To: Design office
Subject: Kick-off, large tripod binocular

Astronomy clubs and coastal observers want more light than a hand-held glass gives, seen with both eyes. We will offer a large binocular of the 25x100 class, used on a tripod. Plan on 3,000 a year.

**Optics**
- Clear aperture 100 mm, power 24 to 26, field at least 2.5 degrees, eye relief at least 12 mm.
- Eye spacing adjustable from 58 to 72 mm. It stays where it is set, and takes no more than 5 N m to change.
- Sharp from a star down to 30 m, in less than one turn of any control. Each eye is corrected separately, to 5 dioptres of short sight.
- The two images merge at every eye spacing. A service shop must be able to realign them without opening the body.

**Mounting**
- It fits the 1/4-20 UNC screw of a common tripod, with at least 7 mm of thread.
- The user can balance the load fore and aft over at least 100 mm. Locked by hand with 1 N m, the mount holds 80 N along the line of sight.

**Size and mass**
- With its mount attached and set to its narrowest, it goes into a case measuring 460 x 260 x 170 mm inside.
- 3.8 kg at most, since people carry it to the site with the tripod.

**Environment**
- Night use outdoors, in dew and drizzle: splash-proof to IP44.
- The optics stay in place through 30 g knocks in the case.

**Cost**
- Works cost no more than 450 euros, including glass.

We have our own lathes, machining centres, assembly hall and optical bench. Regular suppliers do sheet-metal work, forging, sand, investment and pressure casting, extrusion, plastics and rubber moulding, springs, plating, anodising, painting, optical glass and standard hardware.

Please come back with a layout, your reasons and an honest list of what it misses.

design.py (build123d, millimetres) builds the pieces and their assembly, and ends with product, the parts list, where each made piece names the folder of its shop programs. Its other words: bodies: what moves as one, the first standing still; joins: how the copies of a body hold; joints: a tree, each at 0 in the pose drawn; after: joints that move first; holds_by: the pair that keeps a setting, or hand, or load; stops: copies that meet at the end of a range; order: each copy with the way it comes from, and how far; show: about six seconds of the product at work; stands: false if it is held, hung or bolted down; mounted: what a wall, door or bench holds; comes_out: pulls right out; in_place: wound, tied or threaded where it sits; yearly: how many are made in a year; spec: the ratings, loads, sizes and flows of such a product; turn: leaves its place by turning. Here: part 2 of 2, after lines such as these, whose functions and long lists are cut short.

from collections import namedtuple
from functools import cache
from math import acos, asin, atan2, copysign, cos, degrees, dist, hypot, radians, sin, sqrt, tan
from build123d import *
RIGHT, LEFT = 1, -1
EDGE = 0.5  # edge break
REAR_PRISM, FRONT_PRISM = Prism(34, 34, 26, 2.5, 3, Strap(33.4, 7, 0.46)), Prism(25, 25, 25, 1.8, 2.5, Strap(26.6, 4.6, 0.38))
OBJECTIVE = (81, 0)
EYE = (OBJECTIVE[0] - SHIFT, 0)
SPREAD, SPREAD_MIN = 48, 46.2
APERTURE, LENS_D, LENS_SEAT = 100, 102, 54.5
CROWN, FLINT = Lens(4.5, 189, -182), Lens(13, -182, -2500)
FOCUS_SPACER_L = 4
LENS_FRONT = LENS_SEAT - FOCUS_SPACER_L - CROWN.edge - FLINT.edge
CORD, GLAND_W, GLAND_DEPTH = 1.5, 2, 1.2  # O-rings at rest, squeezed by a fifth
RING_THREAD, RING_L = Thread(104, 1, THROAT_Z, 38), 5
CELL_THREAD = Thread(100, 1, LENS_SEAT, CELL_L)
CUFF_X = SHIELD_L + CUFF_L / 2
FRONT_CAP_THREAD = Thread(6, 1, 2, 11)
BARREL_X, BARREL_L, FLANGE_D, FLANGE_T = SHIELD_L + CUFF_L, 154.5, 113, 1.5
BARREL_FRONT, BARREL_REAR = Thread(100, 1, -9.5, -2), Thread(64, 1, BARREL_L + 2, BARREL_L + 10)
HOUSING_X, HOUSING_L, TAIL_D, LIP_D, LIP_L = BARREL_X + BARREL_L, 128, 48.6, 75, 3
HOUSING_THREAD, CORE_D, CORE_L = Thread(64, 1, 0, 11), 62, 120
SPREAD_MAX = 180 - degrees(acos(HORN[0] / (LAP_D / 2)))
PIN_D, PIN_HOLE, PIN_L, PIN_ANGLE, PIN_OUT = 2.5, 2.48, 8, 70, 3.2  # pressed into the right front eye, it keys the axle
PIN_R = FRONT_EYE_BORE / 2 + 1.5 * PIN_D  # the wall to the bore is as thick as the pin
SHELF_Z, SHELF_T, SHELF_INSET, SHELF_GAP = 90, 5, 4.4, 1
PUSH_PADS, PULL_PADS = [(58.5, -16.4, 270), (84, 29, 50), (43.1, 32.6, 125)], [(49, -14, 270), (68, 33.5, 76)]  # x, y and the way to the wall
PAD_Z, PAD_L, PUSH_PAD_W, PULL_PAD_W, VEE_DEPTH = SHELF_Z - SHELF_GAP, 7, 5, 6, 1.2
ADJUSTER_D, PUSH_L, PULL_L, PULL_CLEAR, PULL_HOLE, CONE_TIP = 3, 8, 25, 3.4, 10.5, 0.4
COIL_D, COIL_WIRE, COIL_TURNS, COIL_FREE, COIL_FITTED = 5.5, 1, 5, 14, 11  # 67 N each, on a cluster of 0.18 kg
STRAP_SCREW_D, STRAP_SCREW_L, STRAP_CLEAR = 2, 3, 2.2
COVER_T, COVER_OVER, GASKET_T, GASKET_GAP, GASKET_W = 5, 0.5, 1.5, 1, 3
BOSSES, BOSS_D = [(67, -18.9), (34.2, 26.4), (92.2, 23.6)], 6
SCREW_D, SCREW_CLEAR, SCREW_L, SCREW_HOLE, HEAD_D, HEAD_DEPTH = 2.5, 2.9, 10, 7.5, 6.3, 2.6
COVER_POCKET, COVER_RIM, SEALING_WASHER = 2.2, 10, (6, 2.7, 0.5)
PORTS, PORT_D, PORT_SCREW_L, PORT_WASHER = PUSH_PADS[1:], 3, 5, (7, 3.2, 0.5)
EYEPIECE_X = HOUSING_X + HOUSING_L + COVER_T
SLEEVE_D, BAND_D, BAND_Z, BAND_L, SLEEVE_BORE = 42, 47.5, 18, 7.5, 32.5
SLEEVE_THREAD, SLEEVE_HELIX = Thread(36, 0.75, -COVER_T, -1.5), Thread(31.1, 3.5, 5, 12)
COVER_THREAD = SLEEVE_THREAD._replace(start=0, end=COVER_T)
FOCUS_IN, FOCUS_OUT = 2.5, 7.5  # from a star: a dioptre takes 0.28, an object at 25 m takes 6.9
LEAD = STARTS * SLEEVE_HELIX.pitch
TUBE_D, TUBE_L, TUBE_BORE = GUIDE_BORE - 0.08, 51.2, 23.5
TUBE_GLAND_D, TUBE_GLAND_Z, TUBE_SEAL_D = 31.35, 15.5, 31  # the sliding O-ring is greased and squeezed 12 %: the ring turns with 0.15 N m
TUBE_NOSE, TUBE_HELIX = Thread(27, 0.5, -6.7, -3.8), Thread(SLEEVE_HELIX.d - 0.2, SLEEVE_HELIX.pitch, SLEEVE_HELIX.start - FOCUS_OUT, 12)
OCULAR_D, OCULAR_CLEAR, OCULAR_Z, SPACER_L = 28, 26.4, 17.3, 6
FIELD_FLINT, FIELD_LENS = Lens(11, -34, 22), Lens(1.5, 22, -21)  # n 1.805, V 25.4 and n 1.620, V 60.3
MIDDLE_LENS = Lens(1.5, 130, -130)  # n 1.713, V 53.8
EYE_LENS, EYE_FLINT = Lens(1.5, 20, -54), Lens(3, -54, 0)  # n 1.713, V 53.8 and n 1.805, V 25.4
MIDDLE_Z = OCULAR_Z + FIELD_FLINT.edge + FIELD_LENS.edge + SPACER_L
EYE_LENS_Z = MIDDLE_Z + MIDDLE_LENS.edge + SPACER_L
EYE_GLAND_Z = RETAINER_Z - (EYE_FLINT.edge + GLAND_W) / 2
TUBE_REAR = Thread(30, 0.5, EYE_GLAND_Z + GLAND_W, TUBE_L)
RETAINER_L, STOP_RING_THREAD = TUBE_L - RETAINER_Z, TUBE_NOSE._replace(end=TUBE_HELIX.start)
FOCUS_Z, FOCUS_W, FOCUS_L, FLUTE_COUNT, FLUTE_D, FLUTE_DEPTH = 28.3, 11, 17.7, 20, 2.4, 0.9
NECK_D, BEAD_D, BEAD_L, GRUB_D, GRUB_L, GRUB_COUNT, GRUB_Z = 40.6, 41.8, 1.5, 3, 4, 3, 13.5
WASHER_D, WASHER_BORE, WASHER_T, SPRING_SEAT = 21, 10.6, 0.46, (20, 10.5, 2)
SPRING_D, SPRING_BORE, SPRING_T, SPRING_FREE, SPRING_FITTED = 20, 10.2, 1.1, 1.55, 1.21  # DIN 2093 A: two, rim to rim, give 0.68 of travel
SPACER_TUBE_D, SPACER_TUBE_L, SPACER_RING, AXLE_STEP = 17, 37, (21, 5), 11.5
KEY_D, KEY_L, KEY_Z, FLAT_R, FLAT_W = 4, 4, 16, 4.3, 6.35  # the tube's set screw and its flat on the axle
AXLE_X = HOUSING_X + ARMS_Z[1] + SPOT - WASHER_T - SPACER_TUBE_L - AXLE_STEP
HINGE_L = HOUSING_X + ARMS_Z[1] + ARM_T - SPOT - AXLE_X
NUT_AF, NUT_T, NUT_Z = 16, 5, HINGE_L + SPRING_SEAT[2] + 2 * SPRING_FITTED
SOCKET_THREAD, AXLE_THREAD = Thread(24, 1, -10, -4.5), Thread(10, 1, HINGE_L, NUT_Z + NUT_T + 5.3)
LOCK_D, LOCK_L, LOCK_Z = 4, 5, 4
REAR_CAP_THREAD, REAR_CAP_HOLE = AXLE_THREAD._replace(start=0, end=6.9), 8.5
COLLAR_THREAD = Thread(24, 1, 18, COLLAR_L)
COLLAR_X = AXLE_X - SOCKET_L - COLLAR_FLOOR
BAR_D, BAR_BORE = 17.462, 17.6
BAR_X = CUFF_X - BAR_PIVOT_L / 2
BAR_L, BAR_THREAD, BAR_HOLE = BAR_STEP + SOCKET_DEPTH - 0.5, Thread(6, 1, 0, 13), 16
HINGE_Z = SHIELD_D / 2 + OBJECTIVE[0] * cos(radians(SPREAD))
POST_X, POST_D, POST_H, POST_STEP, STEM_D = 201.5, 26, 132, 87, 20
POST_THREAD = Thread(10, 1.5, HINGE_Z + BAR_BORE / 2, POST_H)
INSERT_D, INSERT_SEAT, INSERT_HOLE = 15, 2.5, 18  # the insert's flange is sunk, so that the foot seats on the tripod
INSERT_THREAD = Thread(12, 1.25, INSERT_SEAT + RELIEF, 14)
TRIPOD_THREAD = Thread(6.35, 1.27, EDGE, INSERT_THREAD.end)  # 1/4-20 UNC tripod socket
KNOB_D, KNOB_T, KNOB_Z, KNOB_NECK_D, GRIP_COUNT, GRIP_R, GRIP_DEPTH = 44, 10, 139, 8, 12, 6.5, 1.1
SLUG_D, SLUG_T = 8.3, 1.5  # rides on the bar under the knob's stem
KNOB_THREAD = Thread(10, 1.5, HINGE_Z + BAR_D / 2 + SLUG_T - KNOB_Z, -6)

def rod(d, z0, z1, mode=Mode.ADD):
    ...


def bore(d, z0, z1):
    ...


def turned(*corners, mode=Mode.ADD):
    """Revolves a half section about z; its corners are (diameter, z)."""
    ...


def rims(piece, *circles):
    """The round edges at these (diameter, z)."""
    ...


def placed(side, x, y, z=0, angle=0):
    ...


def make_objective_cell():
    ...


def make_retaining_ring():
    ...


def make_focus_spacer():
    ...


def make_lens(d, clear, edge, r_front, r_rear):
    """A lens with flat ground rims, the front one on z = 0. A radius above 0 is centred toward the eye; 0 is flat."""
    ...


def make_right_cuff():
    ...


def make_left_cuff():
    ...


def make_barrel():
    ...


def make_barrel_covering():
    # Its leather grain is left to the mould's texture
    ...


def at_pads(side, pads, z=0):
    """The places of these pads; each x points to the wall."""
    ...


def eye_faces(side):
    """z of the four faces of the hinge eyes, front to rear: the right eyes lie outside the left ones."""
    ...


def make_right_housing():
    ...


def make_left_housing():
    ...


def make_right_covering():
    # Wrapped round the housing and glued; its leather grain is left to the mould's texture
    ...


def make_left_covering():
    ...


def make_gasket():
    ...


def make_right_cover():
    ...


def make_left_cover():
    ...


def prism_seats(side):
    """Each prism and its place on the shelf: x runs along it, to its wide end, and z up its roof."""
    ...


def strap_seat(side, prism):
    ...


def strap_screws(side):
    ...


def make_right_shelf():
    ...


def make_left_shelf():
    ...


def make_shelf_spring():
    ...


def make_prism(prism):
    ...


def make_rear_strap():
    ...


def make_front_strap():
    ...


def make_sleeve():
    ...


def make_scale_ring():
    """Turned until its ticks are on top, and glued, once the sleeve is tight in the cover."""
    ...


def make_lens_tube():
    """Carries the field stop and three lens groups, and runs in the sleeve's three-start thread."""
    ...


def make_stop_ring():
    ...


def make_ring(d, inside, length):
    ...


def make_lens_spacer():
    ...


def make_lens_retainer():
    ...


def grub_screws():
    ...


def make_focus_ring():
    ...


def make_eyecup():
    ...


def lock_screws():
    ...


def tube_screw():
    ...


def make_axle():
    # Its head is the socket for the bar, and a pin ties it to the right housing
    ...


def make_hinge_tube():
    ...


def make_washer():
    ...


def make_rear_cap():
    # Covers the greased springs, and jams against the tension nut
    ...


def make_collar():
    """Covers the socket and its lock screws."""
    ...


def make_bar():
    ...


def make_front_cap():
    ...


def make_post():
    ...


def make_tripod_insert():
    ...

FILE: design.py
def make_knob():
    with BuildPart() as knob:
        rod(KNOB_D, 0, KNOB_T)
        rod(KNOB_THREAD.d, KNOB_THREAD.start, KNOB_THREAD.end)
        rod(KNOB_NECK_D, KNOB_THREAD.end, 0)
        rod(KNOB_THREAD.d, KNOB_THREAD.end / 2, 0)
        chamfer(rims(knob, (KNOB_D, 0), (KNOB_D, KNOB_T)), EDGE)
        chamfer(rims(knob, (KNOB_THREAD.d, KNOB_THREAD.start)), 1)
        with PolarLocations(KNOB_D / 2 + GRIP_R - GRIP_DEPTH, GRIP_COUNT):
            bore(2 * GRIP_R, 0, KNOB_T)
    return knob.part


def make_slug():
    with BuildPart() as slug:
        rod(SLUG_D, -SLUG_T, SLUG_T)
        with Locations(Pos(0, 0, -BAR_D / 2) * Rot(0, 90, 0)):
            Hole(BAR_D / 2, SLUG_D)
    return slug.part

# ---- Standard parts ----
def make_pan_screw(d, length, head_d, head_h):
    with BuildPart() as screw:
        rod(d, -length, 0)
        rod(head_d, 0, head_h)
        fillet(rims(screw, (head_d, head_h)), head_h / 2)
        with Locations((0, 0, head_h)), PolarLocations(0, 2, 0, 180):
            Box(d, d / 5, head_h, mode=Mode.SUBTRACT)
    return screw.part


def make_set_screw(d, length, tip):
    with BuildPart() as screw:
        rod(d, -length, 0)
        chamfer(rims(screw, (d, -length)), (d - tip) / 2)
        with BuildSketch():
            RegularPolygon(d / 4, 6, major_radius=False)
        extrude(amount=-0.4 * length, mode=Mode.SUBTRACT)
    return screw.part


def make_nut():
    with BuildPart() as nut:
        with BuildSketch():
            RegularPolygon(NUT_AF / 2, 6, major_radius=False)
            Circle(AXLE_THREAD.d / 2, mode=Mode.SUBTRACT)
        extrude(amount=NUT_T)
    return nut.part


def make_pin():
    with BuildPart() as pin:
        rod(PIN_D, 0, PIN_L)
        chamfer(pin.edges().filter_by(GeomType.CIRCLE), 0.3)
    return pin.part


def make_disc_spring():
    """Drawn as fitted: pressed down from its free height, it gives 1,520 N."""
    with BuildPart() as spring:
        turned((SPRING_D, 0), (SPRING_D, SPRING_T), (SPRING_BORE, SPRING_FITTED), (SPRING_BORE, SPRING_FITTED - SPRING_T))
    return spring.part


def make_o_ring(inside):
    with BuildPart() as ring:
        Torus((inside + CORD) / 2, CORD / 2)
    return ring.part


# ---- Places ----
SIDES, HANDS = (RIGHT, LEFT), {RIGHT: "right", LEFT: "left"}
FLIP = Rot(180, 0, 0)


def half(side, x=0, at=(0, 0)):
    """The frame of one half, x behind the front of the dew shields."""
    down = (0, side * sin(radians(SPREAD)), -cos(radians(SPREAD)))
    return Plane((x, 0, HINGE_Z), x_dir=down, z_dir=(1, 0, 0)).location * Pos(*at)


def objectives(x):
    return [half(side, x, OBJECTIVE) for side in SIDES]


def eyepieces(z):
    return [half(side, EYEPIECE_X + z, EYE) * Rot(0, 0, side * 90) for side in SIDES]


def cluster(side):
    return half(side, HOUSING_X + SHELF_Z)


def hinge(x):
    """The frame of the axle, whose own x points to the locating pin."""
    return half(RIGHT, x) * Rot(0, 0, PIN_ANGLE)


if __name__ == "__main__":
    cell, ring, barrel, wrap = make_objective_cell(), make_retaining_ring(), make_barrel(), make_barrel_covering()
    crown, flint = (make_lens(LENS_D, APERTURE, *lens) for lens in (CROWN, FLINT))
    field_flint, field_lens, middle_lens, eye_lens, eye_flint = (
        make_lens(OCULAR_D, OCULAR_CLEAR, *lens) for lens in (FIELD_FLINT, FIELD_LENS, MIDDLE_LENS, EYE_LENS, EYE_FLINT))
    focus_spacer, scale_ring, coil, port_washer = make_focus_spacer(), make_scale_ring(), make_shelf_spring(), make_ring(*PORT_WASHER)
    rear_prism, front_prism, rear_strap, front_strap = make_prism(REAR_PRISM), make_prism(FRONT_PRISM), make_rear_strap(), make_front_strap()
    gasket, washer, spring, sealing_washer = make_gasket(), make_washer(), make_disc_spring(), make_ring(*SEALING_WASHER)
    sleeve, tube, stop_ring, spacer = make_sleeve(), make_lens_tube(), make_stop_ring(), make_lens_spacer()
    retainer, focus_ring, eyecup = make_lens_retainer(), make_focus_ring(), make_eyecup()
    lens_seal, tube_seal, eye_seal = make_o_ring(LENS_D), make_o_ring(TUBE_SEAL_D), make_o_ring(OCULAR_D)
    strap_screw, cover_screw = make_pan_screw(STRAP_SCREW_D, STRAP_SCREW_L, 4, 1.6), make_pan_screw(SCREW_D, SCREW_L, 5, 2.1)
    pull_screw, port_screw = make_pan_screw(ADJUSTER_D, PULL_L, 5.6, 2.4), make_pan_screw(PORT_D, PORT_SCREW_L, 5.6, 2.4)
    push_screw, grub, lock = make_set_screw(ADJUSTER_D, PUSH_L, CONE_TIP), make_set_screw(GRUB_D, GRUB_L, 2.3), make_set_screw(LOCK_D, LOCK_L, CONE_TIP)
    rear_x, springs_x = HOUSING_X + HOUSING_L, AXLE_X + NUT_Z - SPRING_FITTED
    push_top = PUSH_L + CONE_TIP / 2 - VEE_DEPTH - SHELF_GAP
    ports = [half(side, EYEPIECE_X) * place for side in SIDES for place in at_pads(side, PORTS)]
    counterbores = [half(side, EYEPIECE_X - HEAD_DEPTH) * placed(side, *boss) for side in SIDES for boss in BOSSES]
    assembly = Compound(children=[
        Pos(POST_X, 0, 0) * make_post(),  # Post-1
        Pos(POST_X, 0, 0) * make_tripod_insert(),  # Tripod insert-1
        Pos(POST_X, 0, KNOB_Z) * make_knob(),  # Knob-1
        Pos(POST_X, 0, HINGE_Z + BAR_D / 2) * make_slug(),  # Slug-1
        hinge(BAR_X) * make_bar(),  # Bar-1
        hinge(BAR_X) * make_front_cap(),  # Front cap-1
        hinge(COLLAR_X) * make_collar(),  # Collar-1
        hinge(AXLE_X) * make_axle(),  # Axle-1
        *[hinge(AXLE_X) * place * lock for place in lock_screws()],  # Lock screw

        hinge(HOUSING_X + eye_faces(RIGHT)[0] - PIN_OUT) * Pos(PIN_R, 0) * make_pin(),  # Locating pin-1
        hinge(AXLE_X + AXLE_STEP) * make_hinge_tube(),  # Hinge tube-1
        hinge(AXLE_X + AXLE_STEP) * tube_screw() * make_set_screw(KEY_D, KEY_L, 3.1),  # Tube screw-1
        *[hinge(HOUSING_X + eye_faces(side)[2] - WASHER_T) * washer for side in (LEFT, RIGHT)],  # Washer
        hinge(AXLE_X + HINGE_L) * make_ring(*SPRING_SEAT),  # Spring seat-1
        *[hinge(springs_x) * way * spring for way in (FLIP, Location())],  # Disc spring
        hinge(AXLE_X + NUT_Z) * make_nut(),  # Tension nut-1
        hinge(AXLE_X + NUT_Z + NUT_T) * make_rear_cap(),  # Rear cap-1
        half(RIGHT, HOUSING_X) * make_right_housing(),  # Right housing-1
        half(LEFT, HOUSING_X) * make_left_housing(),  # Left housing-1
        half(RIGHT, HOUSING_X) * make_right_covering(),  # Right covering-1
        half(LEFT, HOUSING_X) * make_left_covering(),  # Left covering-1
        *[place * barrel for place in objectives(BARREL_X)],  # Barrel
        *[place * wrap for place in objectives(BARREL_X)],  # Barrel covering
        half(RIGHT, CUFF_X) * make_right_cuff(),  # Right cuff-1
        half(LEFT, CUFF_X) * make_left_cuff(),  # Left cuff-1
        *[place * cell for place in objectives(0)],  # Objective cell
        *[place * lens_seal for place in objectives(RING_THREAD.end + GLAND_W / 2)],  # Lens seal
        *[place * crown for place in objectives(LENS_FRONT)],  # Objective crown
        *[place * flint for place in objectives(LENS_FRONT + CROWN.edge)],  # Objective flint
        *[place * focus_spacer for place in objectives(LENS_SEAT - FOCUS_SPACER_L)],  # Focus spacer

        *[place * ring for place in objectives(LENS_FRONT - RING_L)],  # Retaining ring
        cluster(RIGHT) * make_right_shelf(),  # Right shelf-1
        cluster(LEFT) * make_left_shelf(),  # Left shelf-1
        *[cluster(side) * prism_seats(side)[REAR_PRISM] * rear_prism for side in SIDES],  # Rear prism
        *[cluster(side) * prism_seats(side)[FRONT_PRISM] * front_prism for side in SIDES],  # Front prism
        *[cluster(side) * strap_seat(side, REAR_PRISM) * rear_strap for side in SIDES],  # Rear strap
        *[cluster(side) * strap_seat(side, FRONT_PRISM) * front_strap for side in SIDES],  # Front strap
        *[cluster(side) * place * strap_screw for side in SIDES for place in strap_screws(side)],  # Strap screw
        *[cluster(side) * place * coil for side in SIDES for place in at_pads(side, PULL_PADS, SHELF_T)],  # Shelf spring
        *[cluster(side) * place * pull_screw for side in SIDES for place in at_pads(side, PULL_PADS, SHELF_T + COIL_FITTED)],  # Pull screw
        *[cluster(side) * place * push_screw for side in SIDES for place in at_pads(side, PUSH_PADS, push_top)],  # Push screw
        half(RIGHT, rear_x) * gasket,  # Gasket-1
        half(LEFT, rear_x + GASKET_T) * FLIP * gasket,  # Gasket-2
        half(RIGHT, rear_x) * make_right_cover(),  # Right cover-1
        half(LEFT, rear_x) * make_left_cover(),  # Left cover-1
        *[place * sealing_washer for place in counterbores],  # Sealing washer
        *[place * Pos(0, 0, SEALING_WASHER[2]) * cover_screw for place in counterbores],  # Cover screw
        *[place * port_washer for place in ports],  # Port washer
        *[place * Pos(0, 0, PORT_WASHER[2]) * port_screw for place in ports],  # Port screw
        *[place * sleeve for place in eyepieces(0)],  # Sleeve
        *[place * scale_ring for place in eyepieces(BAND_Z)],  # Scale ring
        *[place * tube for place in eyepieces(0)],  # Lens tube
        *[place * tube_seal for place in eyepieces(TUBE_GLAND_Z + GLAND_W / 2)],  # Tube seal
        *[place * stop_ring for place in eyepieces(0)],  # Stop ring
        *[place * field_flint for place in eyepieces(OCULAR_Z)],  # Field flint
        *[place * field_lens for place in eyepieces(OCULAR_Z + FIELD_FLINT.edge)],  # Field lens
        *[place * middle_lens for place in eyepieces(MIDDLE_Z)],  # Middle lens
        *[place * eye_lens for place in eyepieces(EYE_LENS_Z)],  # Eye lens
        *[place * eye_flint for place in eyepieces(EYE_LENS_Z + EYE_LENS.edge)],  # Eye flint
        *[place * eye_seal for place in eyepieces(EYE_GLAND_Z + GLAND_W / 2)],  # Eye seal
        *[place * Pos(0, 0, z - SPACER_L) * spacer for place in eyepieces(0) for z in (MIDDLE_Z, EYE_LENS_Z)],  # Lens spacer
        *[place * FLIP * retainer for place in eyepieces(TUBE_L)],  # Lens retainer
        *[place * focus_ring for place in eyepieces(FOCUS_Z)],  # Focus ring
        *[place * screw * grub for place in eyepieces(FOCUS_Z) for screw in grub_screws()],  # Ring screw
        *[place * eyecup for place in eyepieces(FOCUS_Z + FOCUS_W)],  # Eyecup
    ])


def made(name, material, finish, male=(), female=(), at=(0, 0), **more):
    threads = [{"male": t in male, "d": t.d, "pitch": t.pitch, "from": [*at, t.start], "to": [*at, t.end]} for t in (*male, *female)]
    return {name: {"folder": name.lower().replace(" ", "_"), "material": material, "finish": finish, **more, **({"threads": threads} if threads else {})}}


def glass(name, grams):
    return {"bought": name, "material": "glass", "finish": "clear glass", "grams": grams}


def cone_screw(d, pitch, length):
    return {"bought": f"cone-point set screw M{d} x {length}, ISO 4027", "material": "steel, hardened", "finish": "blackened steel", "grams": 0.3,
            "threads": [{"male": True, "d": d, "pitch": pitch, "from": [0, 0, 0], "to": [0, 0, -length]}]}


def copies(side, *names):
    """The copies of these pieces in one half: the right half has the lower numbers."""
    each = {"Lens spacer": 2, "Strap screw": 4, "Shelf spring": len(PULL_PADS), "Pull screw": len(PULL_PADS), "Push screw": len(PUSH_PADS),
            "Sealing washer": len(BOSSES), "Cover screw": len(BOSSES), "Port washer": len(PORTS), "Port screw": len(PORTS), "Ring screw": GRUB_COUNT}
    found = []
    for name in names:
        count = each.get(name, 1)
        found += [f"{HANDS[side].title()} {name}-1"] if name.islower() else [f"{name}-{k + 1 + count * (side == LEFT)}" for k in range(count)]
    return found


def put(way, travel, *names):
    return [{"put": [name], "from": list(way), "travel": travel} for name in names]


def aside(name, first, steps):
    return {"group": name, "steps": [{"put": [first]}, *steps]}


def group(name, first, steps, way, travel):
    return [aside(name, first, steps), *put(way, travel, "@" + name)]


def outward(place):
    return Plane(place).z_dir


FRONT, REAR, ABOVE, BELOW = (-1, 0, 0), (1, 0, 0), (0, 0, 1), (0, 0, -1)


def fit_optics(side):
    """Order of assembly for the objective, the cluster and the eyepiece of one half."""
    def one(name):
        return copies(side, name)[0]

    def doublet(way, *names):
        return {"put": copies(side, *names), "from": list(way), "travel": 60}

    screws, spacers = copies(side, "Strap screw"), copies(side, "Lens spacer")
    hand, eyepiece = HANDS[side], eyepieces(0)[SIDES.index(side)]
    objective = [*put(FRONT, 60, *copies(side, "Focus spacer", "Lens seal")), doublet(FRONT, "Objective flint", "Objective crown"),
                 *put(FRONT, 60, one("Retaining ring"))]
    prisms = (put(REAR, 40, *copies(side, "Rear prism", "Rear strap"), *screws[:2], *copies(side, "Push screw"))
              + put(FRONT, 30, *copies(side, "Front prism", "Front strap"), *screws[2:]))
    stack = [*put(REAR, 40, one("Tube seal")), doublet(REAR, "Field flint", "Field lens"),
             *put(REAR, 40, spacers[0], one("Middle lens"), spacers[1], one("Eye seal")),
             doublet(REAR, "Eye lens", "Eye flint"), *put(REAR, 40, one("Lens retainer"))]
    screwed_in = {"put": [f"@lenses {hand}"], "from": list(REAR), "travel": 44, "lead": LEAD, "at": list(eyepiece.position)}
    return [
        *group(f"objective {hand}", one("Objective cell"), objective, FRONT, 20),
        *group(f"cluster {hand}", one("shelf"), prisms, REAR, 70),
        *put(REAR, 50, *copies(side, "Shelf spring", "Pull screw", "Gasket", "cover", "Sealing washer", "Cover screw")),
        aside(f"lenses {hand}", one("Lens tube"), stack),
        *group(f"eyepiece {hand}", one("Sleeve"), [screwed_in, *put(FRONT, 10, one("Stop ring"))], REAR, 10),
        *put(REAR, 35, *copies(side, "Scale ring", "Focus ring")),
        *[put(outward(eyepiece * place), 8, name)[0] for name, place in zip(copies(side, "Ring screw"), grub_screws())],
        *put(REAR, 15, one("Eyecup")),
    ]


BAR_STOCK, CASTING = "aluminium 6061-T6", "magnesium AZ91D"
BLACK, SATIN, PAINT, LEATHER = "#303133 anodised aluminium", "#d9dadc anodised aluminium", "#38393b paint", "#45484a rubber"
IN_A_HALF = ("housing", "covering", "shelf", "cover", "cuff", "Barrel", "Barrel covering", "Objective cell", "Lens seal", "Objective crown", "Objective flint",
             "Focus spacer", "Retaining ring", "Rear prism", "Front prism", "Rear strap", "Front strap", "Strap screw", "Shelf spring", "Pull screw",
             "Push screw", "Gasket", "Sealing washer", "Cover screw", "Port washer", "Port screw", "Sleeve", "Scale ring")
IN_AN_EYEPIECE = ("Lens tube", "Tube seal", "Stop ring", "Field flint", "Field lens", "Middle lens", "Eye lens", "Eye flint", "Eye seal", "Lens spacer",
                  "Lens retainer", "Focus ring", "Ring screw", "Eyecup")
FRICTION_STACK = ["Spring seat-1", "Disc spring-1", "Disc spring-2", "Tension nut-1", "Rear cap-1"]
ON_THE_AXLE = ["Bar-1", "Front cap-1", "Collar-1", "Axle-1", "Lock screw-1", "Lock screw-2", "Locating pin-1", "Hinge tube-1", "Tube screw-1",
               "Washer-1", "Washer-2", *FRICTION_STACK]
BONDED = [("covering", "housing"), ("Barrel covering", "Barrel"), ("Rear prism", "shelf"), ("Front prism", "shelf"),
          ("cuff", "Objective cell"), ("Scale ring", "Sleeve")]
SEALED_THREADS = [("Objective cell", "Barrel"), ("Barrel", "housing"), ("Sleeve", "cover"), ("Stop ring", "Lens tube"),
                  ("Retaining ring", "Objective cell"), ("Lens retainer", "Lens tube")]
LOCKED_THREADS = [("Tripod insert-1", "Post-1"), ("Front cap-1", "Bar-1"), ("Lock screw-1", "Axle-1"), ("Lock screw-2", "Axle-1"),
                  ("Tube screw-1", "Hinge tube-1"), ("Tension nut-1", "Axle-1"),
                  *[(screw, *copies(side, seat)) for side in SIDES for name, seat in (("Push screw", "shelf"), ("Pull screw", "housing"), ("Cover screw", "housing"))
                    for screw in copies(side, name)]]
FOLD = [2 * (SPREAD_MIN - SPREAD), 2 * (SPREAD_MAX - SPREAD)]
FOCUS = [-360 * FOCUS_IN / LEAD, 360 * FOCUS_OUT / LEAD]
BALANCE, ROLL = [POST_X + POST_D / 2 - COLLAR_X, 120], [-10.9, 10.9]

product = {
    "name": "Giant 25x100 Porro binocular with tripod bar",
    "yearly": 3000,
    "pieces": {
        **made("Objective cell", BAR_STOCK, BLACK, female=[RING_THREAD, CELL_THREAD]),
        **made("Retaining ring", BAR_STOCK, BLACK, male=[RING_THREAD._replace(start=0, end=RING_L)]),
        **made("Focus spacer", BAR_STOCK, BLACK),
        **made("Right cuff", CASTING, PAINT),
        **made("Left cuff", CASTING, PAINT),
        **made("Barrel", CASTING, PAINT, male=[BARREL_FRONT, BARREL_REAR]),
        **made("Barrel covering", "rubber EPDM", LEATHER),
        **made("Right housing", CASTING, PAINT, female=[HOUSING_THREAD], at=OBJECTIVE),
        **made("Left housing", CASTING, PAINT, female=[HOUSING_THREAD], at=OBJECTIVE),
        **made("Right covering", "rubber EPDM", LEATHER),
        **made("Left covering", "rubber EPDM", LEATHER),
        **made("Right shelf", CASTING, PAINT),
        **made("Left shelf", CASTING, PAINT),
        **made("Shelf spring", "spring steel", "blackened steel"),
        **made("Rear strap", "spring steel", "blackened steel", flexible=True),
        **made("Front strap", "spring steel", "blackened steel", flexible=True),
        **made("Gasket", "foam", "black rubber"),
        **made("Right cover", CASTING, PAINT, female=[COVER_THREAD], at=EYE),
        **made("Left cover", CASTING, PAINT, female=[COVER_THREAD], at=EYE),
        **made("Sleeve", BAR_STOCK, BLACK, male=[SLEEVE_THREAD]),
        **made("Scale ring", BAR_STOCK, BLACK),
        **made("Lens tube", BAR_STOCK, BLACK, male=[TUBE_NOSE], female=[TUBE_REAR]),
        **made("Stop ring", BAR_STOCK, BLACK, female=[STOP_RING_THREAD]),
        **made("Lens spacer", BAR_STOCK, BLACK),
        **made("Lens retainer", BAR_STOCK, BLACK, male=[TUBE_REAR._replace(start=0, end=RETAINER_L)]),
        **made("Focus ring", BAR_STOCK, SATIN),
        **made("Eyecup", "rubber EPDM", LEATHER),
        **made("Axle", "stainless steel 303", "stainless steel", male=[SOCKET_THREAD, AXLE_THREAD]),
        **made("Hinge tube", BAR_STOCK, BLACK),
        **made("Washer", "brass C260", "brass"),
        **made("Rear cap", BAR_STOCK, BLACK, female=[REAR_CAP_THREAD]),
        **made("Collar", BAR_STOCK, BLACK, female=[COLLAR_THREAD]),
        **made("Bar", BAR_STOCK, SATIN, female=[BAR_THREAD]),
        **made("Front cap", BAR_STOCK, BLACK, male=[FRONT_CAP_THREAD]),
        **made("Post", BAR_STOCK, SATIN, female=[POST_THREAD, INSERT_THREAD._replace(start=INSERT_SEAT)]),
        **made("Tripod insert", "brass C360", "brass", male=[INSERT_THREAD], female=[TRIPOD_THREAD]),
        **made("Knob", BAR_STOCK, SATIN, male=[KNOB_THREAD]),
        **made("Slug", "acetal (POM)", "white plastic"),
        # the front prism is a stock size; the other glass is ground to order
        "Objective crown": glass("achromatic doublet 102 mm, f 413 mm, multicoated", 229),
        "Objective flint": glass("achromatic doublet 102 mm, f 413 mm, multicoated", 290),
        "Rear prism": glass("tapered Porro prism 64 x 34, barium crown glass", 106),
        "Front prism": glass("Porro prism 50 x 25, barium crown glass", 48),
        "Field flint": glass("cemented meniscus doublet 28 mm, dense flint and dense crown, coated", 17),
        "Field lens": glass("cemented meniscus doublet 28 mm, dense flint and dense crown, coated", 13),
        "Middle lens": glass("singlet lens 28 mm, biconvex, f 92 mm, lanthanum crown, coated", 5),
        "Eye lens": glass("achromatic doublet 28 mm, f 29 mm, coated", 11),
        "Eye flint": glass("achromatic doublet 28 mm, f 29 mm, coated", 5),
        "Lens seal": {"bought": "ORING 102x1.5"},
        "Tube seal": {"bought": "ORING 31x1.5"},
        "Eye seal": {"bought": "ORING 28x1.5"},
        "Sealing washer": {"bought": "NYLON M2.5", "finish": "black plastic"},
        "Port washer": {"bought": "NYLON M3", "finish": "black plastic"},
        "Spring seat": {"bought": "ISO7089 M10"},
        "Disc spring": {"bought": f"disc spring DIN 2093 A, 20 x 10.2 x 1.1, free height {SPRING_FREE}, 1520 N at {SPRING_FITTED}", "material": "spring steel 51CrV4",
                        "finish": "phosphated, dark grey", "grams": 2},
        "Tension nut": {"bought": "ISO4035 M10x1"},
        "Locating pin": {"bought": "hardened dowel pin 2.5 m6 x 8, steel, ISO 8734", "material": "steel, hardened", "finish": "steel", "grams": 0.3},
        "Lock screw": cone_screw(LOCK_D, 0.7, LOCK_L),
        "Tube screw": {"bought": "ISO4026 M4x4"},
        "Ring screw": {"bought": "ISO4026 M3x4"},
        "Push screw": cone_screw(ADJUSTER_D, 0.5, PUSH_L),
        "Pull screw": {"bought": "ISO7045 M3x25"},
        "Cover screw": {"bought": "ISO7045 M2.5x10", "material": "stainless steel 304", "finish": "blackened steel"},
        "Port screw": {"bought": "ISO7045 M3x5", "material": "stainless steel 304", "finish": "blackened steel"},
        "Strap screw": {"bought": "ISO7045 M2x3"},
    },
    "bodies": {
        "post": ["Post-1", "Tripod insert-1", "Slug-1"],
        "knob": ["Knob-1"],
        "right half": copies(RIGHT, *IN_A_HALF) + ON_THE_AXLE,
        "left half": copies(LEFT, *IN_A_HALF),
        **{f"{hand} eyepiece": copies(side, *IN_AN_EYEPIECE) for side, hand in HANDS.items()},
    },
    "joins": [
        *[[*copies(side, *pair), "glue"] for side in SIDES for pair in BONDED],
        ["Bar-1", "Axle-1", "glue"],
        ["Locating pin-1", "Right housing-1", "press"],
        *[[*copies(side, *pair), "glue"] for side in SIDES for pair in SEALED_THREADS],
        *[[*pair, "glue"] for pair in LOCKED_THREADS],
        *[[*copies(side, "Eyecup", "Focus ring"), "snap"] for side in SIDES],
    ],

    "joints": [
        {"name": "clamp", "type": "screw", "on": "post", "moves": "knob", "at": [POST_X, 0, POST_H], "axis": ABOVE, "pitch": KNOB_THREAD.pitch, "range": [0, 2520], "comes_out": True},
        {"name": "balance", "type": "turn-slide", "on": "post", "moves": "right half", "at": [POST_X, 0, HINGE_Z], "axis": REAR,
         "range": {"slide": BALANCE, "turn": ROLL}, "after": {"clamp": 180}, "holds_by": ["Slug-1", "Bar-1"]},
        {"name": "fold", "type": "hinge", "on": "right half", "moves": "left half", "at": [AXLE_X, 0, HINGE_Z], "axis": FRONT, "range": FOLD,
         "holds_by": ["Washer-2", "Left housing-1"]},
        *[{"name": f"{hand} focus", "type": "screw", "on": f"{hand} half", "moves": f"{hand} eyepiece", "at": list(place.position), "axis": REAR,
           "pitch": LEAD, "range": FOCUS, "holds_by": copies(side, "Tube seal", "Sleeve")} for (side, hand), place in zip(HANDS.items(), eyepieces(0))],
    ],
    "stops": [
        # the barrels stop the post at this eye spacing; folded wider, it rolls further and slides on to the cuffs
        {"joint": "balance.slide", "at": BALANCE[0], "between": ["Collar-1", "Post-1"]},
        {"joint": "balance.slide", "at": BALANCE[1], "between": ["Barrel covering-1", "Post-1"]},
        *[{"joint": "balance.turn", "at": end, "between": [f"Barrel covering-{k}", "Post-1"]} for k, end in enumerate(ROLL, 1)],
        *[{"joint": "fold", "at": end, "between": ["Left housing-1", "Right housing-1"]} for end in FOLD],
        *[{"joint": f"{hand} focus", "at": end, "between": copies(side, name, "Sleeve")}
          for side, hand in HANDS.items() for end, name in zip(FOCUS, ("Lens tube", "Stop ring"))],
    ],
    "order": [
        # a housing's covering is moulded, opened at its seam, wrapped on and glued
        {"put": ["Left housing-1"]},
        {"put": ["Left covering-1"], "in_place": "opened"},
        *put((0, 1, 1), 40, "Washer-1", "Hinge tube-1"), *put(REAR, 10, "Washer-2"),
        *group("right body", "Right housing-1", [{"put": ["Right covering-1"], "in_place": "opened"}, *put(FRONT, 10, "Locating pin-1")], (0, 1, 0), 40),
        *put(FRONT, 80, "Axle-1"),
        *put(REAR, 20, *FRICTION_STACK),
        *put(outward(hinge(0) * tube_screw()), 8, "Tube screw-1"),
        *put(FRONT, 20, "Bar-1"),
        *[put(outward(hinge(0) * place), 8, f"Lock screw-{k + 1}")[0] for k, place in enumerate(lock_screws())],
        *put(FRONT, 230, "Collar-1"),
        *group("post", "Post-1", put(BELOW, 15, "Tripod insert-1"), FRONT, 170),
        *put(ABOVE, 15, "Slug-1", "Knob-1"),
        *[step for side in SIDES for step in group(f"barrel {HANDS[side]}", *copies(side, "Barrel"), put(REAR, 160, *copies(side, "Barrel covering")), FRONT, 15)],
        *put(FRONT, 25, "Left cuff-1", "Right cuff-1", "Front cap-1"),
        *fit_optics(RIGHT), *fit_optics(LEFT),
        # both halves are now collimated, their push screws locked, and their air blown out
        *[step for side in SIDES for step in put(REAR, 10, *copies(side, "Port washer", "Port screw"))],
    ],
    "show": [
        {"move": {"clamp": 180}, "seconds": 0.7},
        {"move": {"balance.slide": 35}, "seconds": 1.2},
        {"move": {"fold": 21, "balance.turn": 10.5}, "seconds": 1.6},
        {"move": {"clamp": 0}, "seconds": 0.7},
        {"move": {"right focus": 235, "left focus": 235}, "seconds": 1.8},
    ],
    "stands": False,
    "mounted": ["Post-1"],
    "spec": {"size": [410, 240, 150], "grams": 3800, "ip": 44, "mates": [["Tripod insert-1", "1/4-20"]]},
}
